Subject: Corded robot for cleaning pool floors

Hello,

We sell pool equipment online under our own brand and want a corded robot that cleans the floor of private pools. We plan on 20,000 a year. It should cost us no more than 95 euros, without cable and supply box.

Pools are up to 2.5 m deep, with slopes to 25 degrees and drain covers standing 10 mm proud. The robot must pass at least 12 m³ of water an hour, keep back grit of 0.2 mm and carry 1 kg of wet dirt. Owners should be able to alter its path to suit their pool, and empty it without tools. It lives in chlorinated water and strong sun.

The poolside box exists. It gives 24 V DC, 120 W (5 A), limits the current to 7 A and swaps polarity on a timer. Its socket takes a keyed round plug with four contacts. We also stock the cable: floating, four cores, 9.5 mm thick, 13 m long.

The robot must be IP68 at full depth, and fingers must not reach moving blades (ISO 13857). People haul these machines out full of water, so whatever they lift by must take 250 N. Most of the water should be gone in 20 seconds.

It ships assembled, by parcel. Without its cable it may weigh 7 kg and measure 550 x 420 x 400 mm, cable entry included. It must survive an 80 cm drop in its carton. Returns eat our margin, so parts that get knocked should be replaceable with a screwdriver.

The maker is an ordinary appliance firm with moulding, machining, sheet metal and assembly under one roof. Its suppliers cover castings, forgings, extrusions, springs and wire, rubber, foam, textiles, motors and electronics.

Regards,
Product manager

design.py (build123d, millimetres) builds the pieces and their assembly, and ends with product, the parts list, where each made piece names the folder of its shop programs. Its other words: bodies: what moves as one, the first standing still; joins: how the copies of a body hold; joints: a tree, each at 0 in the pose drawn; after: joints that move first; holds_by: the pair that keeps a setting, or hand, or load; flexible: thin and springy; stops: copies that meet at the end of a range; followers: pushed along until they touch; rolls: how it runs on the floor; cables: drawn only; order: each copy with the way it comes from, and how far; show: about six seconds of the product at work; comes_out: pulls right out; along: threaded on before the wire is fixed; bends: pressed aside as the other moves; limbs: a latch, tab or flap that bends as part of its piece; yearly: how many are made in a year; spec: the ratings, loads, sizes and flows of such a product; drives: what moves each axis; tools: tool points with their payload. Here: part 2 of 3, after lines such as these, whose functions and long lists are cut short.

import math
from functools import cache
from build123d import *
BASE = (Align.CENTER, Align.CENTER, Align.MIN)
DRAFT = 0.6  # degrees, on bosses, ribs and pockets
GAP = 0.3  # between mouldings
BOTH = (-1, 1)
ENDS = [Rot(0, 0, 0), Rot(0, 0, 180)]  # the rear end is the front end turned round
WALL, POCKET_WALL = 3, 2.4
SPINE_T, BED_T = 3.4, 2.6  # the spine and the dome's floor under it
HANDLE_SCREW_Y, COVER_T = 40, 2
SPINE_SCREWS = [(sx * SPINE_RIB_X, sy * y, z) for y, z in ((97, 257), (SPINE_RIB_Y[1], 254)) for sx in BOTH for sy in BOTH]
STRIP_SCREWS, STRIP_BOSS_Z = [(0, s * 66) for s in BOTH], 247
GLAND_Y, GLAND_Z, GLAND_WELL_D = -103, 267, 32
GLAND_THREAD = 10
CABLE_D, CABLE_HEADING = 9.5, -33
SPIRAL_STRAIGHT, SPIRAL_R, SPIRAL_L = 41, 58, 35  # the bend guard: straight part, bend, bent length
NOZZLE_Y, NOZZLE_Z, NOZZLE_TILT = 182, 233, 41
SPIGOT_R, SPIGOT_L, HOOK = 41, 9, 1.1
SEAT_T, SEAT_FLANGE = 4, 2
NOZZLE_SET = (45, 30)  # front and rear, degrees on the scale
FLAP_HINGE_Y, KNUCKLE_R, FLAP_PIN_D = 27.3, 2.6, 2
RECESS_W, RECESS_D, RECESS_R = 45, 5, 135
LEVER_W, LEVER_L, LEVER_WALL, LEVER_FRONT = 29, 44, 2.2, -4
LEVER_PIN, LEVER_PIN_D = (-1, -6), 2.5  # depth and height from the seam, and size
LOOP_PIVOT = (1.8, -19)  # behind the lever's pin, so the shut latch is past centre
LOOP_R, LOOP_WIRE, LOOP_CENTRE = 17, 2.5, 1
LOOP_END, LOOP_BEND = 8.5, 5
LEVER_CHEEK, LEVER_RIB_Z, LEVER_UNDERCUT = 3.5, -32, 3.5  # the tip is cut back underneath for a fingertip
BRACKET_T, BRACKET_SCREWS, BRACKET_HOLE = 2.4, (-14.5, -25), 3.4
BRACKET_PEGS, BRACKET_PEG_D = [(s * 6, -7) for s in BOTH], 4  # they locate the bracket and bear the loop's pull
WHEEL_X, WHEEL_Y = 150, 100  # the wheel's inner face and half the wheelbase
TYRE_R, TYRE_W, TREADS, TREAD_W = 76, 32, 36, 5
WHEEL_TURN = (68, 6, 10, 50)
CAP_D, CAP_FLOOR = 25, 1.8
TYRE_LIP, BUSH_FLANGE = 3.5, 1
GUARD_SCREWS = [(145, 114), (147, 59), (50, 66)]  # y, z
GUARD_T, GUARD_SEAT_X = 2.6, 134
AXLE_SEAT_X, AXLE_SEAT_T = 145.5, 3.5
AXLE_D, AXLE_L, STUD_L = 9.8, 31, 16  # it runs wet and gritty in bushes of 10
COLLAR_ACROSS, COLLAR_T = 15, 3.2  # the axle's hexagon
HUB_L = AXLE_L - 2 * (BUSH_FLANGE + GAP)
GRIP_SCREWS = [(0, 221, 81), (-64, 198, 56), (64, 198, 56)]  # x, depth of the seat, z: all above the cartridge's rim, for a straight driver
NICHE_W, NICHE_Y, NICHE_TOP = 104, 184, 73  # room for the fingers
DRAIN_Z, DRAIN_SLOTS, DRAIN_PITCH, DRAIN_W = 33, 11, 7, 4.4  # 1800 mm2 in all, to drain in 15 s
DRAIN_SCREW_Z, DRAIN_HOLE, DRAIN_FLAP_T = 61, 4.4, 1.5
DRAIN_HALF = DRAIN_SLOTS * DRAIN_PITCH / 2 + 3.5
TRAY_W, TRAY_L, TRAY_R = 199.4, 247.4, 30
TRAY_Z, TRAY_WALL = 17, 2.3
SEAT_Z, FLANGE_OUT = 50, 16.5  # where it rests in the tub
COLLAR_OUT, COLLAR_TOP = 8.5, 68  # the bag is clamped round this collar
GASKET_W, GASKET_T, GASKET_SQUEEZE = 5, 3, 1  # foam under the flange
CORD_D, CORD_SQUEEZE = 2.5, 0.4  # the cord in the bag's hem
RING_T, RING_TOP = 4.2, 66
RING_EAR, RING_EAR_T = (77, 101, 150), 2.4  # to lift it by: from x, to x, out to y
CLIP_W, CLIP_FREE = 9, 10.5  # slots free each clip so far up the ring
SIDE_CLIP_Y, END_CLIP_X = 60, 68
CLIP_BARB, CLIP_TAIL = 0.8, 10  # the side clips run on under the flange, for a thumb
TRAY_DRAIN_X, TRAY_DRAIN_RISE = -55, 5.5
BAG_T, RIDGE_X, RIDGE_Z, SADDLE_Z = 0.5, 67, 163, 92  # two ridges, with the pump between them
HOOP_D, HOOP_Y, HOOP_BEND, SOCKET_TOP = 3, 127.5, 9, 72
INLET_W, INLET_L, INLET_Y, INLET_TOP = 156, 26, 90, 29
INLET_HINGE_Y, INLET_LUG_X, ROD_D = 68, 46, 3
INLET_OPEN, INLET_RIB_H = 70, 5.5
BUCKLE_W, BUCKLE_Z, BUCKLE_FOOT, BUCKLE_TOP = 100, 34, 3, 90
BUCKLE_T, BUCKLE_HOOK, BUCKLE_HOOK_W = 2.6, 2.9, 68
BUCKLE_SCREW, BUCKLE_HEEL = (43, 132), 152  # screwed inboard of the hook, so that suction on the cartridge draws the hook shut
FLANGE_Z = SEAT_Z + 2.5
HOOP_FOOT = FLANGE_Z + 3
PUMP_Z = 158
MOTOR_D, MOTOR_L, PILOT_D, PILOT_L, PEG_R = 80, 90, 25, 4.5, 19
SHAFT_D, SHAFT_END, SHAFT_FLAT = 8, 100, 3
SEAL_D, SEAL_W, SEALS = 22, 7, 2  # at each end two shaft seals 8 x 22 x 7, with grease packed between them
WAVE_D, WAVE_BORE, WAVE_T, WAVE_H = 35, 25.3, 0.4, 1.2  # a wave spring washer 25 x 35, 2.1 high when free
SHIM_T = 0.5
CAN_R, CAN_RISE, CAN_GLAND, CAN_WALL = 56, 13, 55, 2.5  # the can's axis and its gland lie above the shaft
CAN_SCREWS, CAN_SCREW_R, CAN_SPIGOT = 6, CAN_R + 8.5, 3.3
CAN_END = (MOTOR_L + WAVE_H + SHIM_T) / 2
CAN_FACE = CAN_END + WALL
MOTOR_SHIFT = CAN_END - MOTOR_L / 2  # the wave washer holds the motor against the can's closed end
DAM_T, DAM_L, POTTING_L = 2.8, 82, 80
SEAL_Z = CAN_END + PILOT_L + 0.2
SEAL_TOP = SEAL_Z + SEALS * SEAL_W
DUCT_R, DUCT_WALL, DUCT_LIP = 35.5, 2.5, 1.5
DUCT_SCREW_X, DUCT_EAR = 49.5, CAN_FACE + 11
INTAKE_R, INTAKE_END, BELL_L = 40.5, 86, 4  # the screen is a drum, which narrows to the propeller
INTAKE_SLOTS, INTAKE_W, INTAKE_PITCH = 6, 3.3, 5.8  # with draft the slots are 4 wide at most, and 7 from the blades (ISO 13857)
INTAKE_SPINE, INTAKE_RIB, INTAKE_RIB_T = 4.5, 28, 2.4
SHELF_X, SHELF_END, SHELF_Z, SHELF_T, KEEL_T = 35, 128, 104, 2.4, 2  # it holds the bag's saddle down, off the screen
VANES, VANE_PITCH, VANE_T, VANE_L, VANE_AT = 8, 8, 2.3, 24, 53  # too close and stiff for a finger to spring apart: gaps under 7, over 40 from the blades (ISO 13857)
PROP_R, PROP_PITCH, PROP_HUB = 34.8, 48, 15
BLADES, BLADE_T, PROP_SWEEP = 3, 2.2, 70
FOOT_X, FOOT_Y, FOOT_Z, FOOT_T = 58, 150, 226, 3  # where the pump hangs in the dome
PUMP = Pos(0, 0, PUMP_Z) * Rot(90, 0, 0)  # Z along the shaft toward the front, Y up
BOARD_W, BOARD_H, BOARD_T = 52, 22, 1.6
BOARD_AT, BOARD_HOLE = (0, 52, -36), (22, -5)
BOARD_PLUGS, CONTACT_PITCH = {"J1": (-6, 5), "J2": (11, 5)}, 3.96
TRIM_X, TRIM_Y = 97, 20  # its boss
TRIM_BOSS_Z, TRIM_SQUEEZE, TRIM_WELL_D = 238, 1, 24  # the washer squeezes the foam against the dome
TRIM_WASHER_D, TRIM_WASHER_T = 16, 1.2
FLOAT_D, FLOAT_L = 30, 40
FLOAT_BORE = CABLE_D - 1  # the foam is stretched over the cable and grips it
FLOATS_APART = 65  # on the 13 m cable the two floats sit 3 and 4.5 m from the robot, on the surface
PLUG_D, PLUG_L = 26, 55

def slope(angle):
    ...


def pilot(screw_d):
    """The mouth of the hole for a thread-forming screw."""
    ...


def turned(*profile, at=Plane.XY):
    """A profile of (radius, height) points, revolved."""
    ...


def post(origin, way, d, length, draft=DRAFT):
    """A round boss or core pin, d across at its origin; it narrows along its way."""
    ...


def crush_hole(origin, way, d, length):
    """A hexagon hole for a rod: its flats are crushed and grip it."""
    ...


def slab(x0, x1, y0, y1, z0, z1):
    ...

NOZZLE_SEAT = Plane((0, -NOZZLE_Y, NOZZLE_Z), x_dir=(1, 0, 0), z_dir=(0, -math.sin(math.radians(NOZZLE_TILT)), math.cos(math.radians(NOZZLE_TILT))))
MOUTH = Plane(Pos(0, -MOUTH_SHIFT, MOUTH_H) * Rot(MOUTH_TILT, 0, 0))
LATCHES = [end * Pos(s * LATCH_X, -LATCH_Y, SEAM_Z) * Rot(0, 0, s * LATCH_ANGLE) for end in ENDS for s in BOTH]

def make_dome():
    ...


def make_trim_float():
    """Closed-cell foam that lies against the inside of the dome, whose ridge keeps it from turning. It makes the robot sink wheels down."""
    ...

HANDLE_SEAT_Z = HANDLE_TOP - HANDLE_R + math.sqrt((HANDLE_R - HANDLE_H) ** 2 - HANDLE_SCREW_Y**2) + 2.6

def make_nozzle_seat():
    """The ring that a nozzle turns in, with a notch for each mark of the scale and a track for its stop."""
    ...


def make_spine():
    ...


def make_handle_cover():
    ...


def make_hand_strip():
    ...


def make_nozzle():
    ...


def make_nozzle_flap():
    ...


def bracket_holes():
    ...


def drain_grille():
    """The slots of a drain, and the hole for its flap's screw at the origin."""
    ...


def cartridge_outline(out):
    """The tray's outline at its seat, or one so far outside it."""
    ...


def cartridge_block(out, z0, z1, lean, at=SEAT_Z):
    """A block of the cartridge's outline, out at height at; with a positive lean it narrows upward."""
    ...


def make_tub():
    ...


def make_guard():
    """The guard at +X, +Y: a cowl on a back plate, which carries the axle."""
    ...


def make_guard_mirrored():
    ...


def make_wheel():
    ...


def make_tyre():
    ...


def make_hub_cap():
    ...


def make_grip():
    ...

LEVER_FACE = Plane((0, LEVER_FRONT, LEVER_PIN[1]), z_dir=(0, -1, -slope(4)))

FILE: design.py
def lever_block(inset):
    """The lever's outline, or one so far inside it, from the wall out to its leaning face."""
    half, low, high = LEVER_W / 2 - inset, 8 - LEVER_L + inset / 2, LEVER_PIN[1] + 3.4 + 2 * inset
    with BuildPart() as block:
        with BuildSketch(Plane.XZ.offset(0.05 - RECESS_D - inset)):
            with BuildLine():
                ThreePointArc((-half, low), (0, inset - LEVER_L), (half, low))
                Polyline((half, low), (half, high), (-half, high), (-half, low))
            make_face()
        extrude(amount=14, taper=1)
        split(bisect_by=LEVER_FACE, keep=Keep.BOTTOM)
    return block.part


def lever_channel():
    """The room in the lever. It is open to the front beside the pin, narrows at the cheeks that carry pin and loop, and is crossed by the rib that the shut lever rests on."""
    top = LEVER_PIN[1] - 3
    with BuildPart() as channel:
        add(lever_block(LEVER_WALL))
        with BuildSketch(Plane.YZ):
            Polygon((-9, top), *[(LEVER_FRONT + LEVER_WALL + (LEVER_PIN[1] - z) * slope(4), z) for z in (top, -50)], (-9, -50), align=None)
        extrude(amount=LEVER_W, both=True, mode=Mode.SUBTRACT)
        with BuildSketch(Plane.XZ.offset(-RECESS_D - 3)):
            with Locations(*[(s * LEVER_W / 2, LOOP_PIVOT[1] + 11) for s in BOTH]):
                Rectangle(2 * LEVER_CHEEK - 0.4, 29)
            with Locations((0, LEVER_RIB_Z)):
                Rectangle(LEVER_W, 1.2)
        extrude(amount=14, taper=-1, mode=Mode.SUBTRACT)
    return channel.part


def lever_relief():
    """The cheeks are cut back to swing clear of the wall, and the tip to let a finger under it."""
    y, z = LEVER_PIN
    with BuildPart() as relief:
        with BuildSketch(Plane.YZ):
            Polygon((y + 2, z + 4), (y + 3.6, z + 1), (RECESS_D, z - 8), (RECESS_D, z + 4), align=None)
            lip, heel = RECESS_D - LEVER_UNDERCUT, LEVER_RIB_Z - 1.5
            Polygon((RECESS_D, heel), (lip, heel - 3), (lip, -LEVER_L - 1), (RECESS_D, -LEVER_L - 1), align=None)
        extrude(amount=LEVER_W, both=True)
    return relief.part


def lever_holes(side):
    """The holes in one cheek: for the pin, and flared for the bend of the loop."""
    r, out = LOOP_WIRE / 2 + 0.125, LEVER_W / 2
    flared = turned((0, 9), (r, 9), (r, out - 1.9), (r + 0.95, out), (r + 0.95, 40), (0, 40), at=Plane((0, *LOOP_PIVOT), z_dir=(side, 0, 0)))
    return [crush_hole((9 * side, *LEVER_PIN), (side, 0, 0), LEVER_PIN_D, 31), flared]


@cache
def make_latch_lever():
    with BuildPart() as lever:
        add(lever_block(0))
        fillet(lever.faces().sort_by(Axis.Y)[0].edges().sort_by(Axis.Z)[:-1], 1.2)
        add(lever_channel(), mode=Mode.SUBTRACT)
        add(lever_relief(), mode=Mode.SUBTRACT)
        with Locations(LEVER_FACE.origin + Vector(0, 28 * slope(4), -28) + LEVER_FACE.z_dir * 34.3):  # thumb dent
            Sphere(35, mode=Mode.SUBTRACT)
        add([hole for side in BOTH for hole in lever_holes(side)], mode=Mode.SUBTRACT)
    return lever.part


@cache
def make_latch_loop():
    y, z = LOOP_PIVOT
    with BuildPart() as loop:
        with BuildLine(Plane.XZ.offset(-y)) as path:
            FilletPolyline((LOOP_END, z), (LOOP_R, z), (LOOP_R, LOOP_CENTRE), radius=LOOP_BEND)
            ThreePointArc((LOOP_R, LOOP_CENTRE), (0, LOOP_CENTRE + LOOP_R), (-LOOP_R, LOOP_CENTRE))
            FilletPolyline((-LOOP_R, LOOP_CENTRE), (-LOOP_R, z), (-LOOP_END, z), radius=LOOP_BEND)
        with BuildSketch(Plane((LOOP_END, y, z), z_dir=(1, 0, 0))):
            Circle(LOOP_WIRE / 2)
        sweep(path=path.wire())
    return loop.part


@cache
def make_latch_bracket():
    pin_y, pin_z = LEVER_PIN
    half, face = LEVER_W / 2 - LEVER_CHEEK - GAP, RECESS_D - BRACKET_T
    with BuildPart() as bracket:
        with BuildSketch(Plane.XZ.offset(-RECESS_D - 1)):
            Polygon((-half, -0.8), (half, -0.8), (half, -11), (6, -14), (6, -30), (-6, -30), (-6, -14), (-half, -11), align=None)
        extrude(amount=RECESS_D + 1 - LEVER_FRONT, taper=DRAFT)
        with BuildSketch(Plane.YZ):  # plate and ears, seen from the side
            with BuildLine():
                ThreePointArc((pin_y - 2.6, pin_z), (pin_y - 1.84, pin_z - 1.84), (pin_y, pin_z - 2.6))
                Polyline((pin_y, pin_z - 2.6), (face, pin_z - 3.2), (face, -31), (-9, -31), (-9, pin_z + 3), (pin_y - 2.6, pin_z + 3), (pin_y - 2.6, pin_z))
            make_face()
        extrude(amount=20, both=True, mode=Mode.SUBTRACT)
        with BuildSketch(Plane.XZ.offset(-face)):  # room between the ears
            with Locations((0, pin_z - 2.1)):
                Rectangle(2 * half - 5.4, 10)
        extrude(amount=10, taper=-DRAFT, mode=Mode.SUBTRACT)
        add(post((0, RECESS_R + RECESS_D, -40), (0, 0, 1), 2 * RECESS_R, 50, 0), mode=Mode.SUBTRACT)
        add([post((x, RECESS_D - 0.5, z), (0, 1, 0), BRACKET_PEG_D - 0.04, 0.5 + POCKET_WALL) for x, z in BRACKET_PEGS])
        add(bracket_holes(), mode=Mode.SUBTRACT)
        add(bracket_pin_hole(), mode=Mode.SUBTRACT)
    return bracket.part


def bracket_pin_hole():
    return post((-25, *LEVER_PIN), (1, 0, 0), LEVER_PIN_D + 0.2, 50, 0)


@cache
def make_axle():
    """A stub axle: stud, hexagon collar, and a journal that is tapped for the hub screw."""
    r = AXLE_D / 2
    with BuildPart() as axle:
        add(turned((0, -STUD_L), (3.3, -STUD_L), (4, 0.7 - STUD_L), (4, 0), (r, 0), (r, COLLAR_T + AXLE_L - 0.5), (r - 0.5, COLLAR_T + AXLE_L), (0, COLLAR_T + AXLE_L)))
        with BuildSketch():
            RegularPolygon(COLLAR_ACROSS / 2, 6, major_radius=False)
        extrude(amount=COLLAR_T)
        add(turned((0, 0), (2.5, 0), (2.5, -13), (2.1, -13), (2.1, -16), (0, -17.25), at=Plane.XY.offset(COLLAR_T + AXLE_L)), mode=Mode.SUBTRACT)
    return axle.part


def drain_outline(out):
    """A drain flap's outline round its screw, or one so far outside it."""
    low, half = DRAIN_Z - 3 - DRAIN_SCREW_Z, DRAIN_HALF + out
    with BuildSketch() as outline:
        with BuildLine():
            ThreePointArc((-half, low + 24 + out / 2), (0, 9 + out), (half, low + 24 + out / 2))
            Polyline((half, low + 24 + out / 2), (half, low - out), (-half, low - out), (-half, low + 24 + out / 2))
        make_face()
    return outline.sketch


@cache
def make_drain_flap():
    with BuildPart() as flap:
        with BuildSketch():
            add(drain_outline(0))
            Circle(DRAIN_HOLE / 2, mode=Mode.SUBTRACT)
        extrude(amount=DRAIN_FLAP_T)
    return flap.part


# ---------------------------------------------------------------- filter cartridge

RING_OUT = COLLAR_OUT + BAG_T + RING_T
BUCKLE_Y = TRAY_L / 2 + RING_OUT + 0.7
INLET_HINGE_Z = INLET_TOP + 2
INLETS = [end * Pos(0, INLET_HINGE_Y, INLET_HINGE_Z) for end in ENDS]
TRAY_DRAIN = Plane((TRAY_DRAIN_X, 0, TRAY_Z + TRAY_DRAIN_RISE), x_dir=(0, 1, 0), z_dir=(0, 0, -1))
# Each clip's frame on the ring's outer face: X along the wall, Y outward
SIDE_CLIPS = [end * Pos(TRAY_W / 2 + RING_OUT, s * SIDE_CLIP_Y, 0) * Rot(0, 0, -90) for end in ENDS for s in BOTH]
END_CLIPS = [end * Pos(s * END_CLIP_X, TRAY_L / 2 + RING_OUT, 0) for end in ENDS for s in BOTH]


@cache
def make_buckle():
    """A leaf with a wide thumb pad and a hook that lies over the clamp ring."""
    with BuildPart() as buckle:
        with BuildSketch(Plane.XY.offset(BUCKLE_Z)):
            with Locations((0, BUCKLE_Y + BUCKLE_T / 2)):
                Rectangle(BUCKLE_W, BUCKLE_T)
        extrude(amount=BUCKLE_TOP - BUCKLE_Z, taper=0.55)
        fillet(buckle.edges().group_by(Axis.Z)[-1].filter_by(Axis.Y), 8)
        with BuildSketch(Plane.XY.offset(BUCKLE_Z)):  # a heel that takes the thumb's push, and two toes for the screws
            with Locations((0, (BUCKLE_Y + 1 + BUCKLE_HEEL) / 2)):
                RectangleRounded(BUCKLE_W - 20, BUCKLE_HEEL - BUCKLE_Y - 1, 1)
            with Locations(*[(s * BUCKLE_SCREW[0], BUCKLE_SCREW[1] + 1.5) for s in BOTH]):
                RectangleRounded(13, 12, 1)
            with Locations(*[(s * BUCKLE_SCREW[0], BUCKLE_SCREW[1]) for s in BOTH]):
                Circle(1.95, mode=Mode.SUBTRACT)
        extrude(amount=BUCKLE_FOOT)
        with BuildSketch(Plane.XY.offset(RING_TOP)):
            with Locations((0, BUCKLE_Y + (BUCKLE_T / 2 - BUCKLE_HOOK) / 2)):
                Rectangle(BUCKLE_HOOK_W, BUCKLE_T / 2 + BUCKLE_HOOK)
        with BuildSketch(Plane.XY.offset(RING_TOP + 8)):
            with Locations((0, BUCKLE_Y + 0.9)):
                Rectangle(BUCKLE_HOOK_W - 2, 0.6)
        loft()
    return buckle.part


def rod_holes():
    return [crush_hole((-120, s * INLET_HINGE_Y, INLET_HINGE_Z), (1, 0, 0), ROD_D, 240) for s in BOTH]


def inlet_outline(out):
    with BuildSketch() as outline:
        RectangleRounded(INLET_W + 2 * out, INLET_L + 2 * out, 8 + out)
    return outline.sketch


def tray_drain_holes():
    with BuildPart() as holes:
        with BuildSketch(TRAY_DRAIN):
            add(drain_grille())
        extrude(amount=-TRAY_WALL)
    return holes.part


def heel_stops():
    """Ribs on the tray's floor that the heels of an inlet flap meet square on, in the frame of its hinge."""
    floor = TRAY_Z + TRAY_WALL - INLET_HINGE_Z
    with BuildPart() as stops:
        with BuildSketch(Plane.XY.offset(floor)):
            with Locations(*[(s * (INLET_LUG_X - 5), 2.5) for s in BOTH]):
                Rectangle(2.4, 11)
        extrude(amount=-4.4 - floor, taper=DRAFT)
        split(bisect_by=Plane.XY.rotated((INLET_OPEN, 0, 0)).offset(INLET_TOP - INLET_HINGE_Z), keep=Keep.BOTTOM)
    return stops.part


@cache
def make_tray():
    floor = TRAY_Z + TRAY_WALL
    sockets = [(sx * RIDGE_X, sy * HOOP_Y) for sx in BOTH for sy in BOTH]
    with BuildPart() as tray:
        add(cartridge_block(0, TRAY_Z, SEAT_Z, -1.5))
        fillet(tray.edges().group_by(Axis.Z)[0], 5)
        with BuildSketch(Plane.XY.offset(SEAT_Z)):
            add(cartridge_outline(FLANGE_OUT))
            with Locations(*[(0, s * (TRAY_L / 2 + RING_OUT + 10)) for s in BOTH]):  # room for the buckles
                Rectangle(BUCKLE_W + 6, 20, mode=Mode.SUBTRACT)
        extrude(amount=FLANGE_Z - SEAT_Z)
        add(cartridge_block(COLLAR_OUT, FLANGE_Z, COLLAR_TOP, DRAFT, FLANGE_Z))
        add(cartridge_block(COLLAR_OUT - 2.6, FLANGE_Z, COLLAR_TOP + 1, -DRAFT, FLANGE_Z), mode=Mode.SUBTRACT)
        room = cartridge_block(-TRAY_WALL, floor, FLANGE_Z + 1, -1.5)
        add(room.fillet(2.7, room.edges().group_by(Axis.Z)[0]), mode=Mode.SUBTRACT)
        with BuildSketch(Plane.XY.offset(floor)):  # the inlets stand up from the floor, so that dirt can't run back
            with Locations((0, -INLET_Y), (0, INLET_Y)):
                add(inlet_outline(2))
        extrude(amount=INLET_TOP - floor, taper=1)
        with BuildSketch(Plane.XY.offset(INLET_TOP)):
            with Locations((0, -INLET_Y), (0, INLET_Y)):
                add(inlet_outline(-GAP))
        extrude(amount=TRAY_Z - INLET_TOP, taper=-1, mode=Mode.SUBTRACT)
        with BuildSketch(TRAY_DRAIN.offset(-TRAY_WALL)):  # a drain like the tub's, sunk with its flap and screw into the floor
            add(drain_outline(1 + TRAY_WALL))
        extrude(amount=TRAY_DRAIN_RISE, taper=-1)
        with BuildSketch(TRAY_DRAIN):
            add(drain_outline(1))
        extrude(amount=TRAY_DRAIN_RISE, taper=-1, mode=Mode.SUBTRACT)
        add(tray_drain_holes(), mode=Mode.SUBTRACT)
        lugs = [(sx * (INLET_LUG_X + 1.5), sy * INLET_HINGE_Y) for sx in BOTH for sy in BOTH]
        with BuildSketch(Plane.XY.offset(floor)):
            with Locations(*lugs):
                Rectangle(2.4, 10)
        extrude(amount=INLET_HINGE_Z + 5 - floor, taper=DRAFT)
        with BuildSketch(Plane.XY.offset(INLET_HINGE_Z - ROD_D / 2)):
            with Locations(*lugs):
                Rectangle(6, ROD_D + 0.2)
        extrude(amount=8, taper=-1, mode=Mode.SUBTRACT)
        add([at * heel_stops() for at in INLETS])
        add([post((x, y, FLANGE_Z), (0, 0, 1), 7.4, SOCKET_TOP - FLANGE_Z) for x, y in sockets])
        add([post((x, y, HOOP_FOOT), (0, 0, 1), HOOP_D + 0.1, 20, -DRAFT) for x, y in sockets], mode=Mode.SUBTRACT)
        add([at * slab(-CLIP_W / 2 - 0.5, CLIP_W / 2 + 0.5, -3.1, 0.2, SEAT_Z - 1, FLANGE_Z + 0.01) for at in SIDE_CLIPS + END_CLIPS], mode=Mode.SUBTRACT)
        add([hole - slab(-90, 90, -99, 99, 0, 60) for hole in rod_holes()], mode=Mode.SUBTRACT)
    return tray.part


MESH_W, MESH_H, MESH_AT = 2 * DRAIN_HALF, 27, -18


@cache
def make_drain_mesh():
    """The bag's mesh, welded over the tray's drain to keep the dirt in."""
    with BuildPart() as mesh:
        with BuildSketch():
            Rectangle(MESH_W, MESH_H)
        extrude(amount=BAG_T)
    return mesh.part


@cache
def make_seat_gasket():
    """It seals the cartridge on the tub's rim, and keeps it up against the buckles' hooks."""
    with BuildPart() as gasket:
        with BuildSketch():
            add(cartridge_outline(GASKET_W))
            add(cartridge_outline(0), mode=Mode.SUBTRACT)
        extrude(amount=GASKET_T)
    return gasket.part


@cache
def make_inlet_flap():
    """A ribbed plate on two knuckles, with heels that meet stops when it is wide open. The hinge is the X axis."""
    reach, under = INLET_Y - INLET_HINGE_Y, INLET_TOP - INLET_HINGE_Z
    with BuildPart() as flap:
        with BuildSketch(Plane.XY.offset(under)):
            with Locations((0, reach)):
                add(inlet_outline(3.5))
            with Locations((0, reach + 16)):
                Trapezoid(76, 14, 60)
            with Locations(*[(s * (INLET_LUG_X - 5), 0) for s in BOTH]):
                Rectangle(10, 20)
            with Locations(*[(s * (INLET_LUG_X + 1.6), 0) for s in BOTH]):
                Rectangle(3.2, 15.2, mode=Mode.SUBTRACT)
        extrude(amount=-under)
        with BuildSketch():  # ribs across
            with Locations((0, reach - 7), (0, reach + 7)):
                Rectangle(INLET_W, 1.5)
        extrude(amount=INLET_RIB_H, taper=1)
        with BuildSketch():  # ribs from the heels over the knuckles
            with Locations(*[(s * (INLET_LUG_X - x), 12) for s in BOTH for x in (2, 8)]):
                Rectangle(1.5, 43)
        extrude(amount=INLET_RIB_H + 1, taper=1)
        add([post((s * INLET_LUG_X, 0, 0), (-s, 0, 0), 6.6, 10, 0) for s in BOTH])
        add(post((-60, 0, 0), (1, 0, 0), ROD_D + GAP, 120, 0), mode=Mode.SUBTRACT)
    return flap.part


ROD_L = TRAY_W - 1


@cache
def make_flap_rod():
    with BuildPart() as rod:
        Cylinder(ROD_D / 2, ROD_L, rotation=(0, 90, 0))
    return rod.part


@cache
def make_hoop():
    """Its legs are sprung into the tray's sockets, and the bag holds it down."""
    with BuildPart() as hoop:
        with BuildLine(Plane.YZ) as path:
            FilletPolyline((-HOOP_Y, HOOP_FOOT), (-HOOP_Y, RIDGE_Z), (HOOP_Y, RIDGE_Z), (HOOP_Y, HOOP_FOOT), radius=HOOP_BEND)
        with BuildSketch(Plane((0, -HOOP_Y, HOOP_FOOT))):
            Circle(HOOP_D / 2)
        sweep(path=path.wire())
    return hoop.part


def bag_profile(out):
    """The section that the bag takes over the hoops: two ridges, and a saddle for the pump."""
    side, apex = TRAY_W / 2 + COLLAR_OUT, RIDGE_Z + 8.8
    with BuildSketch() as profile:
        half = [(side + 8, 30), (side + 8, COLLAR_TOP - 12), (RIDGE_X, apex), (RIDGE_X - 31, SADDLE_Z)]
        Polygon(*half, *[(-x, z) for x, z in half[::-1]], align=None)
        fillet(profile.vertices().group_by(Axis.Y)[-1], 4)
        fillet([v for v in profile.vertices() if abs(v.Y - SADDLE_Z) < 0.1], 42)
        if out:
            offset(amount=out)
    return profile.sketch


# The bag is cut from mesh and sewn: a top panel and two end panels, with a cord in the hem. Seam and hem allowances are left off
@cache
def make_bag():
    ridges = Wire([edge for edge in (Plane.XZ.offset(-TRAY_L) * bag_profile(0)).edges() if edge.center().Z > COLLAR_TOP])
    with BuildPart() as panel:
        thicken(Shell((Shell.extrude(ridges, (0, -2 * TRAY_L, 0)) & cartridge_block(COLLAR_OUT + BAG_T, FLANGE_Z, 180, 0)).faces()), amount=BAG_T, normal_override=(0, 0, 1))
    return panel.part


@cache
def make_bag_end():
    """It runs round two corners to the middle of each side."""
    hem = (Pos(0, 0, FLANGE_Z) * cartridge_outline(COLLAR_OUT + BAG_T)).wire()
    gable = extrude(Plane.XZ * bag_profile(0), TRAY_L, dir=(0, -1, 0))
    with BuildPart() as panel:
        thicken(Shell((Shell.extrude(hem, (0, 0, RIDGE_Z)) & gable).faces()), amount=BAG_T)
    return panel.part


@cache
def make_hem_cord():
    """The bead that the clamp ring traps."""
    path = cartridge_outline(COLLAR_OUT + BAG_T + CORD_D / 2).wire()
    with BuildPart() as cord:
        with BuildSketch(Plane(path @ 0, z_dir=path % 0)):
            Circle(CORD_D / 2)
        sweep(path=path)
    return cord.part


def ring_ears(z0, z1):
    x0, x1, y = RING_EAR
    with BuildPart() as ears:
        with BuildSketch(Plane.XY.offset(z0)):
            with GridLocations(x0 + x1, 2 * y - 36, 2, 2):
                RectangleRounded(x1 - x0, 36, 6)
        extrude(amount=z1 - z0)
    return ears.part


@cache
def make_clamp_ring():
    """To take it off, press the two clips of one side and lift that side by its ears: the end clips ride out on their ramps."""
    with BuildPart() as ring:
        add(cartridge_block(RING_OUT, FLANGE_Z, RING_TOP, DRAFT, FLANGE_Z))
        add(ring_ears(RING_TOP - RING_EAR_T, RING_TOP))
        add(cartridge_block(RING_OUT + 0.1, FLANGE_Z, RING_TOP, -DRAFT, FLANGE_Z) & ring_ears(FLANGE_Z, RING_TOP))  # under the ears the draft runs the other way
        add(cartridge_block(RING_OUT - RING_T, FLANGE_Z - 1, RING_TOP + 1, DRAFT, RING_TOP), mode=Mode.SUBTRACT)
        add(cartridge_block(RING_OUT - RING_T + CORD_D, FLANGE_Z - 1, FLANGE_Z + CORD_D - CORD_SQUEEZE, 0), mode=Mode.SUBTRACT)  # its shoulder traps the hem's cord
        add([at * clip_slot() for at in SIDE_CLIPS + END_CLIPS], mode=Mode.SUBTRACT)
        add([at * ring_clip(CLIP_TAIL, 0) for at in SIDE_CLIPS])
        add([at * ring_clip(4, 45) for at in END_CLIPS])  # at the ends the buckles hold the ring against the suction
    return ring.part


def clip_slot():
    """The slot beside and behind a clip, which leaves it a long arm to bend on."""
    with BuildPart() as slot:
        with BuildSketch(Plane.XY.offset(FLANGE_Z)):
            Rectangle(CLIP_W + 2.8, 5.2)
        extrude(amount=CLIP_FREE, taper=DRAFT)
        with BuildSketch(Plane.XY.offset(FLANGE_Z)):
            with Locations((0, 1.4)):
                Rectangle(CLIP_W - 0.2, 6)
        extrude(amount=CLIP_FREE, taper=-DRAFT, mode=Mode.SUBTRACT)
    return slot.part


def ring_clip(length, ramp):
    """A clip that reaches so far under the flange. Its catch is square, or slopes by ramp degrees."""
    catch = SEAT_Z - 0.1
    root, tip = catch + 0.2 * slope(ramp), catch - (CLIP_BARB - 0.2) * slope(ramp)
    with BuildPart() as clip:
        with BuildSketch(Plane.YZ):
            tail = [(-1.35, catch - length), (-0.1, catch - length), (0, catch - 4)] if length > 4 else [(-1.35, catch - length), (-0.3, catch - length)]
            Polygon((-1.55, FLANGE_Z + 1), *tail, (CLIP_BARB, tip - 0.6), (CLIP_BARB, tip), (0, root), (-0.1, FLANGE_Z + 1), align=None)
        extrude(amount=CLIP_W / 2, both=True)
        with BuildSketch(Plane.XZ):
            waist = [(CLIP_W / 2 - 0.3, catch - 12), (CLIP_W / 2 - 0.15, catch), (CLIP_W / 2 - 0.3, FLANGE_Z + 2)]
            Polygon(*waist, *[(-x, z) for x, z in waist[::-1]], align=None)
        extrude(amount=3, both=True, mode=Mode.INTERSECT)
    return clip.part


# ---------------------------------------------------------------- pump

CAN_AXIS = Plane((0, CAN_RISE, 0))


def can_screws():
    return [(CAN_SCREW_R * math.cos(a), CAN_RISE + CAN_SCREW_R * math.sin(a)) for a in (2 * math.pi * k / CAN_SCREWS for k in range(CAN_SCREWS))]


def can_nose():
    """What stands on each end of the can: the seals' boss, a spigot for the duct, and two screw bosses."""
    z, top = CAN_FACE - 0.3, CAN_FACE + CAN_SPIGOT
    return [
        post((0, 0, z), (0, 0, 1), SEAL_D + 7.4, SEAL_TOP + 2.5 - z),
        turned((INTAKE_R - 2.3, z), (INTAKE_R - 0.1, z), (INTAKE_R - 0.15, top - 0.6), (INTAKE_R - 0.7, top), (INTAKE_R - 2.2, top)),
        *[post((s * DUCT_SCREW_X, 0, z), (0, 0, 1), 7.8, DUCT_EAR - z) for s in BOTH],
    ]


def can_nose_holes():
    """The motor's pilot, the seat of two 8 x 22 x 7 shaft seals, and the pilots of the duct's screws.

    The seals go in from the dry side, and are shut in between a lip and the motor."""
    end, top, pilot_r, seal_r = CAN_END, SEAL_TOP, PILOT_D / 2 + 0.1, SEAL_D / 2
    motor = [(0, end - 1), (pilot_r + 0.5, end - 1), (pilot_r + 0.5, end), (pilot_r, end + 0.5), (pilot_r, SEAL_Z)]
    seal = [(seal_r + 0.5, SEAL_Z), (seal_r + 0.07, SEAL_Z + 0.8), (seal_r - 0.07, top), (7, top), (7.1, top + 3), (0, top + 3)]
    return [turned(*motor, *seal), *[post((s * DUCT_SCREW_X, 0, DUCT_EAR), (0, 0, -1), pilot(3.5), 11) for s in BOTH]]


def can_room():
    """The inside of the can, with the seat of a 112 x 2.5 O-ring."""
    end, r = CAN_END, CAN_R
    return turned((0, -end - 1), (r + 2.5, -end - 1), (r + 2.5, -end), (r + 2, 0.8 - end), (r + 2, 3.6 - end), (r, 3.6 - end), (r - 0.9, end - 1), (r - 1.9, end), (0, end), at=CAN_AXIS)


def can_dams():
    """Two ribs from the wall to the motor's barrel, which keep the potting in the lower half of the can."""
    with BuildPart() as dams:
        with BuildSketch(Plane.XY.offset(CAN_END)):
            with Locations(*[(s * (MOTOR_D / 2 + 10.2), 0) for s in BOTH]):
                Rectangle(20, DAM_T)
        extrude(amount=-DAM_L, taper=0.55)
    return dams.part


@cache
def make_motor_can():
    end, r = CAN_END, CAN_R
    with BuildPart() as can:
        add(turned((0, -end), (r + 5, -end), (r + 4.9, 7 - end), (r + CAN_WALL, 7 - end), (r + CAN_WALL - 0.9, CAN_FACE - 1), (r + CAN_WALL - 1.9, CAN_FACE), (0, CAN_FACE), at=CAN_AXIS))
        add([post((x, y, -end), (0, 0, 1), 8, 12) for x, y in can_screws()])
        with BuildSketch(CAN_AXIS.offset(-end)):
            with PolarLocations(r + 4, CAN_SCREWS):
                Rectangle(5, 2.4)
        extrude(amount=11.5, taper=DRAFT)
        add(can_nose())
        add(can_room() - can_dams(), mode=Mode.SUBTRACT)
        add([post((s * PEG_R, 0, end), (0, 0, -1), 4, 5) for s in BOTH])  # pegs in the motor's face take its torque
        add(can_nose_holes(), mode=Mode.SUBTRACT)
        add(post((0, CAN_GLAND, end - 1), (0, 0, 1), 16.2, 5, 0), mode=Mode.SUBTRACT)  # for an M16 gland
        add([post((x, y, -end), (0, 0, 1), pilot(3.5), 12) for x, y in can_screws()], mode=Mode.SUBTRACT)
    return can.part


@cache
def make_can_cap():
    """Drawn outside up, like the closed end of the can."""
    end, r = CAN_END, CAN_R
    board_bosses = [(s * BOARD_HOLE[0], BOARD_AT[1] + BOARD_HOLE[1], -BOARD_AT[2]) for s in BOTH]
    with BuildPart() as cap:
        with BuildSketch(CAN_AXIS.offset(end)):
            Circle(r + 5)
            with PolarLocations(CAN_SCREW_R - 3, CAN_SCREWS):
                SlotCenterToCenter(6, 9)
            with PolarLocations(CAN_SCREW_R, CAN_SCREWS):
                Circle(1.95, mode=Mode.SUBTRACT)
        extrude(amount=WALL)
        add(turned((r - 2.6, end), (r, end), (r - 0.04, end - 3.2), (r - 0.5, end - 3.6), (r - 0.55, end - 6.3), (r - 1.1, end - 7), (r - 2.5, end - 7), at=CAN_AXIS))
        add(can_nose())
        add([post(p, (0, 0, 1), 6, end - p[2], -DRAFT) for p in board_bosses])
        add(can_nose_holes(), mode=Mode.SUBTRACT)
        add([post(p, (0, 0, 1), pilot(2.9), end - p[2]) for p in board_bosses], mode=Mode.SUBTRACT)
    return cap.part


@cache
def make_potting():
    """Heat-conducting silicone, poured between the motor's barrel and the wetted wall of the can."""
    with BuildPart() as potting:
        add(can_room() & slab(-CAN_R, CAN_R, -CAN_R, 0, CAN_END - POTTING_L, CAN_END))
        add([can_dams(), post((0, 0, -CAN_FACE), (0, 0, 1), MOTOR_D, 2 * CAN_FACE, 0), slab(-MOTOR_D / 2 - 2, MOTOR_D / 2 + 2, -DAM_T / 2, 1, -CAN_FACE, CAN_FACE)], mode=Mode.SUBTRACT)
    return potting.part


def blade(below, above):
    """A sector of a helicoid, from so far below it to so far above."""
    sections = []
    for k in range(6):
        angle = PROP_SWEEP * k / 5
        z = 2 + PROP_PITCH * angle / 360
        corners = [(6, z - below), (PROP_R + 20 * (below > 1), z - below), (PROP_R + 20 * (below > 1), z + above), (6, z + above)]
        sections.append(Rot(0, 0, angle) * Wire.make_polygon([(r, 0, h) for r, h in corners]))
    return Solid.make_loft(sections)


@cache
def make_propeller():
    with BuildPart() as propeller:
        add(turned((0, 0), (8, 0), (7.8, PROP_HUB - 1), (6.8, PROP_HUB), (0, PROP_HUB)))
        with PolarLocations(0, BLADES):
            add(blade(0, BLADE_T))
        with BuildSketch():  # the shaft's flat drives it
            Circle(SHAFT_D / 2 + 0.14)
            split(bisect_by=Plane.YZ.offset(SHAFT_FLAT + 0.14), keep=Keep.BOTTOM)
        extrude(amount=PROP_HUB - 3, taper=DRAFT, mode=Mode.SUBTRACT)
        Cylinder(2.15, PROP_HUB, align=BASE, mode=Mode.SUBTRACT)
    return propeller.part


ELBOW = Vector(0, (NOZZLE_Z - PUMP_Z) * slope(NOZZLE_TILT) - NOZZLE_Y, PUMP_Z)
INLET_LEG, OUTLET_LEG = Plane(ELBOW, x_dir=(1, 0, 0), z_dir=(0, 1, 0)), Plane(ELBOW, x_dir=(1, 0, 0), z_dir=NOZZLE_SEAT.z_dir)
MITRE = Plane(ELBOW, z_dir=OUTLET_LEG.z_dir - INLET_LEG.z_dir)


def duct_legs(wall):
    """The two legs of a duct, mitred: its bore, or its outside with so much wall. The inlet widens to the screen; the outlet ends in a socket round the nozzle's spigot."""
    inlet, outlet = -ELBOW.Y - CAN_FACE, (NOZZLE_SEAT.origin - ELBOW).length - SEAT_T - SEAT_FLANGE - 0.1
    r, socket, flare, past = DUCT_R + wall, SPIGOT_R + HOOK + 0.7 + wall, outlet - 4.5 - wall / 3, wall < DUCT_WALL - 1
    bell = -ELBOW.Y - INTAKE_END - wall / 2
    first = turned((0, -25), (r, -25), (r, bell - BELL_L), (INTAKE_R + wall - 0.6, bell), (INTAKE_R + wall + 0.1, inlet + 1), (0, inlet + 1), at=INLET_LEG)
    second = turned((0, -25), (r, -25), (r, flare - 12), (socket, flare), (socket, outlet + 1), (0, outlet + 1), at=OUTLET_LEG)
    legs = [(first.split(MITRE, Keep.BOTTOM), INLET_LEG.offset(inlet)), (second.split(MITRE, Keep.TOP), OUTLET_LEG.offset(outlet))]
    return [leg if past else leg.split(Plane(end.origin, z_dir=end.z_dir + Vector(slope(DRAFT), 0, 0)), Keep.BOTTOM) for leg, end in legs]


def duct_foot():
    """A channel that stands out from the duct, under a boss of the dome."""
    with BuildPart() as foot:
        with BuildSketch(Plane.YZ.offset(25)):
            with Locations((-FOOT_Y, FOOT_Z - 12 + (FOOT_X - 25) * slope(0.55) - 0.04)):
                Rectangle(17, 24)
        extrude(amount=FOOT_X + 7 - 25, taper=0.55)
        with BuildSketch(Plane.YZ.offset(25)):
            with Locations((-FOOT_Y, FOOT_Z - FOOT_T - 12 - (FOOT_X - 25) * slope(0.55))):
                Rectangle(11, 24)
        extrude(amount=FOOT_X + 8 - 25, taper=-0.55, mode=Mode.SUBTRACT)
        split(bisect_by=Plane((FOOT_X + 7, 0, FOOT_Z - 5), z_dir=(-0.6, 0, 1)))
    return foot.part


def duct_ear():
    with BuildPart() as ear:
        with BuildSketch(Plane.YZ.offset(INTAKE_R)):
            with Locations((-DUCT_EAR - 1.54, PUMP_Z)):
                Rectangle(3.18, 10)
        extrude(amount=DUCT_SCREW_X + 5 - INTAKE_R, taper=0.55)
    return ear.part


def duct_shelf():
    """A shelf on a keel under the duct. The flow lifts the bag's saddle against it, and the water passes over it to the lower slots."""
    start = CAN_FACE + 2
    with BuildPart() as shelf:
        with BuildSketch(Plane.YZ):
            with Locations((-(start + SHELF_END) / 2, SHELF_Z + SHELF_T / 2)):
                Rectangle(SHELF_END - start, SHELF_T)
        extrude(amount=SHELF_X, taper=0.55)
        fillet(shelf.faces().sort_by(Axis.X)[-1].edges().filter_by(Axis.Z), 8)
        add(slab(0, KEEL_T, 1 - SHELF_END, -start - 1, SHELF_Z + 1, PUMP_Z))
    return shelf.part


def duct_screw_holes():
    return post((DUCT_SCREW_X, 1 - DUCT_EAR, PUMP_Z), (0, -1, 0), 3.9, 40, 0), post((FOOT_X, -FOOT_Y, FOOT_Z - FOOT_T - 1), (0, 0, 1), 4.8, 40, 0)

def intake_slots():
    """The screen that lets the filtered water in."""
    with BuildPart() as slots:
        with BuildSketch(Plane.YZ.offset(INTAKE_SPINE)):
            for k in range(INTAKE_SLOTS):
                y = CAN_FACE + CAN_SPIGOT + 2.3 + k * INTAKE_PITCH
                beside_ear = abs(y - DUCT_EAR - 1.5) < INTAKE_PITCH - 1
                for low, high in ((6 if beside_ear else 2, INTAKE_RIB), (INTAKE_RIB + INTAKE_RIB_T, INTAKE_R + 5)):
                    with Locations(*[(-y, PUMP_Z + s * (low + high) / 2) for s in BOTH]):
                        Rectangle(INTAKE_W, high - low)
        extrude(amount=INTAKE_R, taper=-0.52)
    return slots.part


def vanes():
    """Plates across the outlet leg: they take the swirl out of the jet, and keep fingers from the propeller."""
    with BuildPart() as plates:
        with BuildSketch(Plane(OUTLET_LEG.from_local_coords((DUCT_R + 1, 0, VANE_AT)), x_dir=OUTLET_LEG.z_dir, z_dir=(-1, 0, 0))):
            with GridLocations(0, VANE_PITCH, 1, VANES):
                Rectangle(VANE_L, VANE_T)
        extrude(amount=DUCT_R + DUCT_LIP + 2, taper=DRAFT)
    return plates.part


@cache
def duct_shell(lip):
    """Half a duct. Along its seam it has a tongue (1), or the rebate for one (-1)."""
    with BuildPart() as shell:
        add([*duct_legs(DUCT_WALL), duct_foot(), duct_ear(), duct_shelf()])
        with BuildPart(mode=Mode.SUBTRACT):
            add(slab(-60, 0, -250, 0, 100, 300))
            if lip > 0:
                add([leg & slab(-DUCT_LIP, 0, -250, 0, 100, 300) for leg in duct_legs(1.15)], mode=Mode.SUBTRACT)
        if lip < 0:
            add([leg & slab(0, DUCT_LIP + 0.1, -250, 0, 100, 300) for leg in duct_legs(1.25)], mode=Mode.SUBTRACT)
        add([leg - vanes() for leg in duct_legs(0)], mode=Mode.SUBTRACT)
        add([intake_slots(), *duct_screw_holes()], mode=Mode.SUBTRACT)
    return shell.part


@cache
def make_duct():
    return duct_shell(1)


@cache
def make_duct_mirrored():
    with BuildPart() as half:
        add(mirror(duct_shell(-1), Plane.YZ), mode=Mode.REPLACE)
    return half.part


@cache
def make_board():
    with BuildPart() as board:
        with BuildSketch():
            RectangleRounded(BOARD_W, BOARD_H, 3)
            with Locations(*[(s * BOARD_HOLE[0], BOARD_HOLE[1]) for s in BOTH]):
                Circle(1.6, mode=Mode.SUBTRACT)
        extrude(amount=BOARD_T)
    return board.part


@cache
def make_cable_float():
    with BuildPart() as sleeve:
        add(turned((FLOAT_BORE / 2, 0), (FLOAT_D / 2, 0), (FLOAT_D / 2, FLOAT_L), (FLOAT_BORE / 2, FLOAT_L)))
        fillet(sleeve.edges().filter_by(GeomType.CIRCLE).group_by(SortBy.RADIUS)[-1], 7)
    return sleeve.part


# ---------------------------------------------------------------- bought parts

MOTOR_TABS = [Vector(s * 7, MOTOR_D / 2 + 4, -6) for s in BOTH]


@cache
def make_motor():
    end, r = MOTOR_L / 2, MOTOR_D / 2
    half = [(SHAFT_D / 2 + 0.05, end + PILOT_L), (PILOT_D / 2, end + PILOT_L), (PILOT_D / 2, end), (r - 1, end), (r, end - 1), (r, end - 11), (r - 0.4, end - 11), (r - 0.4, end - 12), (r, end - 12)]
    with BuildPart() as motor:
        add(turned(*half, *[(x, -z) for x, z in half[::-1]]))
        add([post((s * PEG_R, 0, end), (0, 0, -1), 4.2, 6, 0) for s in BOTH], mode=Mode.SUBTRACT)
        with Locations(*[(x, y - 3.5, z) for x, y, z in MOTOR_TABS]):
            Box(4.8, 7, 0.8)
    return motor.part


@cache
def make_motor_shaft():
    half = [(0, SHAFT_END - 12), (2, SHAFT_END - 12), (2, SHAFT_END), (3.3, SHAFT_END), (SHAFT_D / 2, SHAFT_END - 1.5)]
    with BuildPart() as shaft:
        add(turned(*half, *[(x, -z) for x, z in half[::-1]]))
        with Locations(*[(SHAFT_FLAT + 2, 0, s * SHAFT_END) for s in BOTH]):
            Box(4, SHAFT_D, 2 * PROP_HUB - 4, mode=Mode.SUBTRACT)
    return shaft.part


@cache
def make_shaft_seal():
    """Its open side, with the spring, faces the water."""
    r, out = SHAFT_D / 2, SEAL_D / 2 + 0.12  # its rubber jacket is oversize
    with BuildPart() as seal:
        add(turned((out - 0.5, 0), (out, 0.7), (out, 6.3), (out - 0.5, SEAL_W), (out - 1.7, SEAL_W), (out - 2, 2), (r + 2.1, 2), (r + 1.8, 3), (r + 2.5, 5.6), (r + 2.1, 6.6), (r + 1.6, 6.6), (r, 5), (r + 1.4, 2), (r + 1.5, 0)))
    return seal.part


@cache
def make_o_ring():
    with BuildPart() as ring:
        Torus(CAN_R + 2.5 / 2, 2.5 / 2)
    return ring.part


@cache
def make_bush():
    with BuildPart() as bush:
        add(turned((5.02, -6), (5.55, -6), (6.04, -5.2), (6.04, 0), (9, 0), (9, BUSH_FLANGE), (5.3, BUSH_FLANGE), (5.02, 0.7)))
    return bush.part


def hexagon(across, z0, z1):
    with BuildPart() as part:
        with BuildSketch(Plane.XY.offset(z0)):
            RegularPolygon(across / 2, 6, major_radius=False)
        extrude(amount=z1 - z0)
    return part.part


def gland_body(thread, across, height):
    with BuildPart() as gland:
        add(turned((0, -GLAND_THREAD), (thread / 2 - 0.7, -GLAND_THREAD), (thread / 2, 0.7 - GLAND_THREAD), (thread / 2, 0), (0.48 * across, 0), (0.48 * across, 0.78 * height), (0.36 * across, height), (0, height)))
        add([hexagon(across, 0, 5.5), hexagon(across, 6.5, 0.66 * height)])
        Cylinder(CABLE_D / 2 + 0.1, 80, mode=Mode.SUBTRACT)
    return gland.part


def spiral_frame(s):
    """The frame on the axis of the spiral guard, s along it from the gland's seat."""
    bend = math.degrees(max(s - SPIRAL_STRAIGHT, 0) / SPIRAL_R)
    return Pos(SPIRAL_R, 0, min(s, SPIRAL_STRAIGHT)) * Rot(0, bend, 0) * Pos(-SPIRAL_R, 0, 0)


@cache
def make_spiral_gland():
    start, end, turns = 25.5, SPIRAL_STRAIGHT + SPIRAL_L - 8, 6
    coil = [(spiral_frame(start + (end - start) * k / 60) * Rot(0, 0, 360 * turns * k / 60) * Pos(8.1 - k / 75, 0, 0)).position for k in range(61)]
    with BuildPart() as gland:
        with BuildLine() as path:
            Spline(*coil)
        with BuildSketch(path.line ^ 0):
            Circle(2.3)
        sweep()
        add(gland_body(20, 22, 27))
        add(spiral_frame(end + 3) * turned((5, -5), (8.6, -5), (8.6, 4), (7.6, 5), (5, 5)))
    return gland.part


@cache
def make_can_gland():
    return gland_body(16, 19, 25)


@cache
def nut(thread, across, height, collar=0):
    """A hexagon nut; a locking one has a collar for its nylon ring."""
    with BuildPart() as part:
        add(hexagon(across, 0, height))
        if collar:
            add(turned((0, height), (0.47 * across, height), (0.4 * across, height + collar), (0, height + collar)))
        Cylinder(thread / 2, 40, mode=Mode.SUBTRACT)
    return part.part


@cache
def washer(bore, d, thickness):
    return turned((bore / 2, 0), (d / 2, 0), (d / 2, thickness), (bore / 2, thickness))


@cache
def make_wave_washer():
    rise = (WAVE_H - WAVE_T) / 2
    turns = [math.radians(10 * k) for k in range(36)]
    edges = [Edge.make_spline([(d / 2 * math.cos(a), d / 2 * math.sin(a), rise + rise * math.cos(3 * a)) for a in turns], periodic=True) for d in (WAVE_BORE, WAVE_D)]
    with BuildPart() as wave:
        extrude(Face.make_surface_from_curves(*edges), amount=WAVE_T, dir=(0, 0, 1))
    return wave.part


@cache
def pin(d, length):
    """A parallel pin."""
    return turned((0, 0), (0.4 * d, 0), (d / 2, d / 10), (d / 2, length - d / 10), (0.4 * d, length), (0, length))


@cache
def screw(d, length, head, height):
    """A pan-head screw with a cross recess and a blunt tip."""
    with BuildPart() as part:
        add(turned((0, -length), (0.38 * d, -length), (d / 2, 0.12 * d - length), (d / 2, 0), (head / 2, 0), (head / 2, 0.5 * height), (0.31 * head, height), (0, height)))
        with BuildSketch(Plane.XY.offset(height)):
            Rectangle(0.5 * head, 0.11 * head)
            Rectangle(0.11 * head, 0.5 * head)
        extrude(amount=-0.6 * height, mode=Mode.SUBTRACT)
    return part.part


def tapping(d, length):
    return screw(d, length, round(1.9 * d, 1), round(0.83 * d, 1))


@cache
def make_cable_clamp():
    """An ear clamp, pinched onto the cable's jacket."""
    with BuildPart() as clamp:
        with BuildSketch():
            Circle(CABLE_D / 2 + 0.5)
            with Locations((CABLE_D / 2 + 1.5, 0)):
                RectangleRounded(4, 6.5, 1)
                Rectangle(1.6, 4.5, mode=Mode.SUBTRACT)
            Circle(CABLE_D / 2, mode=Mode.SUBTRACT)
        extrude(amount=-5)
    return clamp.part


@cache
def make_plug():
    """Four contacts, a key slot, and two knurled rings."""
    r = PLUG_D / 2
    with BuildPart() as plug:
        add(turned((0, 0), (CABLE_D / 2 + 2, 0), (r - 3, 14), (r - 3, PLUG_L - 8), (r - 4.5, PLUG_L - 8), (r - 4.5, PLUG_L), (0, PLUG_L)))
        for z in (18, PLUG_L - 20):
            with BuildSketch(Plane.XY.offset(z)):
                Circle(r)
                with PolarLocations(r, 18, 10):
                    Rectangle(1, 1.2, mode=Mode.SUBTRACT)
            extrude(amount=12)
        with BuildSketch(Plane.XY.offset(PLUG_L)):
            with PolarLocations(4.5, 4):
                Circle(1.2)
            with Locations((0, r - 4.5)):
                Rectangle(2, 2.4)
        extrude(amount=-7.5, mode=Mode.SUBTRACT)
    return plug.part


def facing(point, way):
    """The place of a screw, nut or pin at a point, with its own Z along way."""
    return Plane(point, z_dir=way).location


# ---------------------------------------------------------------- assembly

CORNERS = [(sx, sy) for sx in BOTH for sy in BOTH]
AXLES = [Pos(sx * WHEEL_X, sy * WHEEL_Y, TYRE_R) * Rot(0, sx * 90, 0) for sx, sy in CORNERS]  # Z outward, from the wheel's back
NOZZLES = [end * NOZZLE_SEAT.location * Rot(0, 0, -angle) for end, angle in zip(ENDS, NOZZLE_SET)]
DRAINS = [end * Pos(0, -NICHE_Y, DRAIN_SCREW_Z) * Rot(90, 0, 0) for end in ENDS] + [TRAY_DRAIN.location]
SHAFT_ENDS = [PUMP, PUMP * Rot(180, 0, 0)]
CAP = PUMP * Rot(0, 180, 0)
TRIM_BOSSES = [end * facing((TRIM_X, TRIM_Y, TRIM_BOSS_Z), (0, 0, -1)) for end in ENDS]
GLAND = Pos(0, GLAND_Y, GLAND_Z) * Rot(0, 0, CABLE_HEADING)
FLOATS = [Pos(380, -265, FLOAT_D / 2) * Rot(0, 0, 45) * Rot(0, 90, 0) * Pos(0, 0, k * FLOATS_APART) for k in range(2)]
PLUG_AT = Pos(480, -165, PLUG_D / 2) * Rot(0, 0, 45) * Rot(0, 90, 0)
PROP_Z = SHAFT_END + 3 - PROP_HUB

if __name__ == "__main__":
    m4_washer, st35x13, st35x10, st42x13 = washer(4.3, 9, 0.8), tapping(3.5, 13), tapping(3.5, 10), tapping(4.2, 13)
    m4x12 = screw(4, 12, 8, 3.1)
    assembly = Compound(children=[
        Location() * make_tub(),  # Tub-1
        *[end * make_guard() for end in ENDS],  # Wheel guard
        *[end * make_guard_mirrored() for end in ENDS],  # Mirrored wheel guard
        *[facing((sx * (GUARD_SEAT_X + GUARD_T), sy * y, z), (sx, 0, 0)) * st42x13 for sx, sy in CORNERS for y, z in GUARD_SCREWS],  # Guard screw
        *[at * Pos(0, 0, AXLE_SEAT_X - WHEEL_X) * make_axle() for at in AXLES],  # Axle
        *[at * Pos(0, 0, AXLE_SEAT_X - AXLE_SEAT_T - WHEEL_X) * Rot(180, 0, 0) * washer(8.4, 16, 1.6) for at in AXLES],  # Axle washer
        *[at * Pos(0, 0, AXLE_SEAT_X - AXLE_SEAT_T - WHEEL_X - 1.6) * Rot(180, 0, 0) * nut(8, 13, 6.8, 2.4) for at in AXLES],  # Axle nut
        *[at * Rot(0, 0, turn) * make_wheel() for at, turn in zip(AXLES, WHEEL_TURN)],  # Wheel
        *[at * Rot(0, 0, turn) * make_tyre() for at, turn in zip(AXLES, WHEEL_TURN)],  # Tyre
        *[at * side * make_bush() for at in AXLES for side in (Rot(180, 0, 0), Pos(0, 0, HUB_L))],  # Wheel bush
        *[at * Pos(0, 0, HUB_L + BUSH_FLANGE + GAP) * make_hub_cap() for at in AXLES],  # Hub cap
        *[at * Pos(0, 0, HUB_L + BUSH_FLANGE + GAP + CAP_FLOOR) * screw(5, 12, 9.5, 3.7) for at in AXLES],  # Hub screw
        *[end * make_grip() for end in ENDS],  # End grip
        *[end * facing((x, POCKET_WALL + 0.05 - y, z), (0, 1, 0)) * st35x13 for end in ENDS for x, y, z in GRIP_SCREWS],  # Grip screw
        *[at * make_drain_flap() for at in DRAINS],  # Drain flap
        *[at * Pos(0, 0, DRAIN_FLAP_T) * m4_washer for at in DRAINS],  # Drain washer
        *[at * Pos(0, 0, DRAIN_FLAP_T + 0.8) * m4x12 for at in DRAINS],  # Drain screw
        *[at * Pos(0, 0, -wall) * Rot(180, 0, 0) * nut(4, 7, 3.2, 1.8) for at, wall in zip(DRAINS, (POCKET_WALL + 0.15, POCKET_WALL + 0.15, TRAY_WALL))],  # Drain nut
        *[end * make_buckle() for end in ENDS],  # Buckle
        *[end * Pos(s * BUCKLE_SCREW[0], BUCKLE_SCREW[1], BUCKLE_Z + BUCKLE_FOOT) * st35x10 for end in ENDS for s in BOTH],  # Buckle screw
        *[at * make_latch_bracket() for at in LATCHES],  # Latch bracket
        *[at * facing((0, RECESS_D - BRACKET_T, z), (0, -1, 0)) * screw(3, 10, 5.6, 2.4) for at in LATCHES for z in BRACKET_SCREWS],  # Bracket screw
        *[at * facing((0, RECESS_D + POCKET_WALL + 0.05 - z * slope(DRAFT), z), (0, 1, 0)) * nut(3, 5.5, 2.4, 1.6) for at in LATCHES for z in BRACKET_SCREWS],  # Bracket nut
        *[at * make_latch_lever() for at in LATCHES],  # Latch lever
        *[at * facing((-14, *LEVER_PIN), (1, 0, 0)) * pin(LEVER_PIN_D, 28) for at in LATCHES],  # Latch pin
        *[at * make_latch_loop() for at in LATCHES],  # Latch loop
        Location() * make_tray(),  # Filter tray-1
        TRAY_DRAIN.location * Pos(0, MESH_AT, -TRAY_WALL - BAG_T) * make_drain_mesh(),  # Drain mesh-1
        Pos(0, 0, SEAT_Z - GASKET_T) * make_seat_gasket(),  # Seat gasket-1
        *[at * make_inlet_flap() for at in INLETS],  # Inlet flap
        *[at * make_flap_rod() for at in INLETS],  # Flap rod
        *[Pos(s * RIDGE_X, 0, 0) * make_hoop() for s in BOTH],  # Bag hoop
        Location() * make_bag(),  # Filter bag-1
        *[end * make_bag_end() for end in ENDS],  # Bag end
        Pos(0, 0, FLANGE_Z + CORD_D / 2) * make_hem_cord(),  # Hem cord-1
        Location() * make_clamp_ring(),  # Clamp ring-1
        Location() * make_dome(),  # Dome-1
        *[end * make_trim_float() for end in ENDS],  # Trim float
        *[at * washer(4.3, TRIM_WASHER_D, TRIM_WASHER_T) for at in TRIM_BOSSES],  # Trim washer
        *[at * Pos(0, 0, TRIM_WASHER_T) * st42x13 for at in TRIM_BOSSES],  # Trim screw
        Location() * make_hand_strip(),  # Hand strip-1
        *[facing((x, y, STRIP_BOSS_Z - BED_T), (0, 0, -1)) * st35x10 for x, y in STRIP_SCREWS],  # Strip screw
        Location() * make_spine(),  # Spine-1
        *[facing((x, y, z - BED_T), (0, 0, -1)) * st42x13 for x, y, z in SPINE_SCREWS],  # Spine screw
        Location() * make_handle_cover(),  # Handle cover-1
        *[facing((0, s * HANDLE_SCREW_Y, HANDLE_SEAT_Z), (0, 0, -1)) * tapping(2.9, 8) for s in BOTH],  # Handle screw
        GLAND * make_spiral_gland(),  # Strain relief-1
        facing((0, GLAND_Y, GLAND_Z - SPINE_T), (0, 0, -1)) * nut(20, 26, 6),  # Strain relief nut-1
        Pos(0, GLAND_Y, GLAND_Z - GLAND_THREAD) * make_cable_clamp(),  # Cable clamp-1
        *[end * NOZZLE_SEAT.location * make_nozzle_seat() for end in ENDS],  # Nozzle seat
        *[at * make_nozzle() for at in NOZZLES],  # Nozzle
        *[at * MOUTH.location * make_nozzle_flap() for at in NOZZLES],  # Nozzle flap
        *[at * MOUTH.location * facing((-16, FLAP_HINGE_Y, 0), (1, 0, 0)) * pin(FLAP_PIN_D, 32) for at in NOZZLES],  # Flap pin
        PUMP * make_motor_can(),  # Motor can-1
        PUMP * Pos(0, 0, MOTOR_SHIFT) * make_motor(),  # Motor-1
        PUMP * make_motor_shaft(),  # Motor shaft-1
        PUMP * make_potting(),  # Potting-1
        PUMP * Pos(0, 0, SHIM_T - CAN_END) * make_wave_washer(),  # Wave washer-1
        PUMP * Pos(0, 0, -CAN_END) * washer(PILOT_D + 0.1, WAVE_D, SHIM_T),  # Motor shim-1
        CAP * make_can_cap(),  # Can cap-1
        *[CAP * Pos(x, y, CAN_FACE) * st35x13 for x, y in can_screws()],  # Cap screw
        PUMP * Pos(0, CAN_RISE, 1.8 - CAN_END) * make_o_ring(),  # O-ring-1
        *[at * Pos(0, 0, SEAL_TOP - (k + 1) * SEAL_W) * make_shaft_seal() for at in SHAFT_ENDS for k in range(SEALS)],  # Shaft seal
        PUMP * Pos(BOARD_AT) * make_board(),  # Motor board-1
        *[PUMP * Pos(BOARD_AT) * Pos(s * BOARD_HOLE[0], BOARD_HOLE[1], BOARD_T) * tapping(2.9, 9.5) for s in BOTH],  # Board screw
        PUMP * Pos(0, CAN_GLAND, CAN_FACE) * make_can_gland(),  # Can gland-1
        PUMP * Pos(0, CAN_GLAND, CAN_END) * Rot(180, 0, 0) * nut(16, 22, 5),  # Can gland nut-1
        *[at * Pos(0, 0, PROP_Z) * make_propeller() for at in SHAFT_ENDS],  # Propeller
        *[at * Pos(0, 0, PROP_Z + PROP_HUB) * m4_washer for at in SHAFT_ENDS],  # Propeller washer
        *[at * Pos(0, 0, PROP_Z + PROP_HUB + 0.8) * m4x12 for at in SHAFT_ENDS],  # Propeller screw
        *[end * make_duct() for end in ENDS],  # Duct half
        *[end * make_duct_mirrored() for end in ENDS],  # Mirrored duct half
        *[end * facing((s * DUCT_SCREW_X, -DUCT_EAR - 3.05, PUMP_Z), (0, -1, 0)) * st35x13 for end in ENDS for s in BOTH],  # Duct screw
        *[facing((sx * FOOT_X, sy * FOOT_Y, FOOT_Z - FOOT_T), (0, 0, -1)) * tapping(4.2, 16) for sx, sy in CORNERS],  # Pump screw
        *[at * make_cable_float() for at in FLOATS],  # Cable float
        PLUG_AT * make_plug(),  # Plug-1
    ])

WHITE, BLUE, ORANGE = "#e4e7e6 plastic", "#0a7fbd plastic", "#e0951c plastic"
UP, DOWN, FRONT, REAR = [0, 0, 1], [0, 0, -1], [0, -1, 0], [0, 1, 0]
SIDES = ["front", "rear"]
LEVER_OPEN, LOOP_CLEAR, FLAP_OPEN, TOP_LIFT, BUCKLE_BEND = 94, -110, 93.5, 190, 6


def point(frame, *local):
    return [round(v, 3) for v in (frame * Pos(*local)).position]


def way(frame, *local):
    return [round(v, 5) for v in (frame * Pos(*local)).position - frame.position]


def box(frame, *corners):
    return [[pick(values) for values in zip(*(point(frame, *corner) for corner in corners))] for pick in (min, max)]


def copies(name, *numbers):
    return [f"{name}-{k}" for k in numbers]


def first(name, count):
    return copies(name, *range(1, count + 1))


def put(names, side=None, travel=30):
    return {"put": [names] if isinstance(names, str) else names, **({"from": side, "travel": travel} if side else {})}


def made(folder, material, finish, **more):
    return {"folder": folder, "material": material, "finish": finish, **more}


def thread(male, d, pitch, z0, z1):
    return {"male": male, "d": d, "pitch": pitch, "from": [0, 0, z0], "to": [0, 0, z1]}


def plastic_screw(d, length):
    name = f"thread-forming pan-head screw for plastics {d} x {length}, stainless steel A4"
    return {"bought": name, "material": "stainless steel 316", "finish": "stainless steel", "threads": [thread(True, d, -round(0.38 * d, 1), 0, -length)]}


def locking_screw(d, pitch, length):
    name = f"pan-head screw M{d} x {length} with locking patch, stainless steel A4"
    return {"bought": name, "material": "stainless steel 316", "finish": "stainless steel", "threads": [thread(True, d, pitch, 0, -length)]}


def nylon(name, grams, *threads):
    return {"bought": name, "material": "PA6", "finish": "black plastic", "grams": grams, "threads": list(threads)}


def hinge(name, on, frame, at, axis, **more):
    return {"name": name, "type": "hinge", "on": on, "moves": name, "at": point(frame, *at), "axis": way(frame, *axis), **more}


def wire(d, finish, *through):
    return {"d": d, "finish": finish, "through": [["top", point(PUMP, *p), way(PUMP, *w)] for p, w in through]}


def latches(lever, loop):
    return {f"{name} {k}": angle for k in range(1, 5) for name, angle in (("latch", lever), ("loop", loop))}


def board_pin(plug, k, count):
    """The top of a contact of a plug on the board."""
    x, y = BOARD_PLUGS[plug]
    return BOARD_AT[0] + x + CONTACT_PITCH * (k - (count - 1) / 2), BOARD_AT[1] + y, BOARD_AT[2] + BOARD_T + 9


MOTOR = "closed brushed DC motor 24 V 5.6 A, 0.42 N m at 2330 rpm with its barrel cooled, 80 x 90, two ground 8 mm shaft ends, ball bearings, thermal cut-out"
FOUR, TWO = range(1, 5), (1, 2)
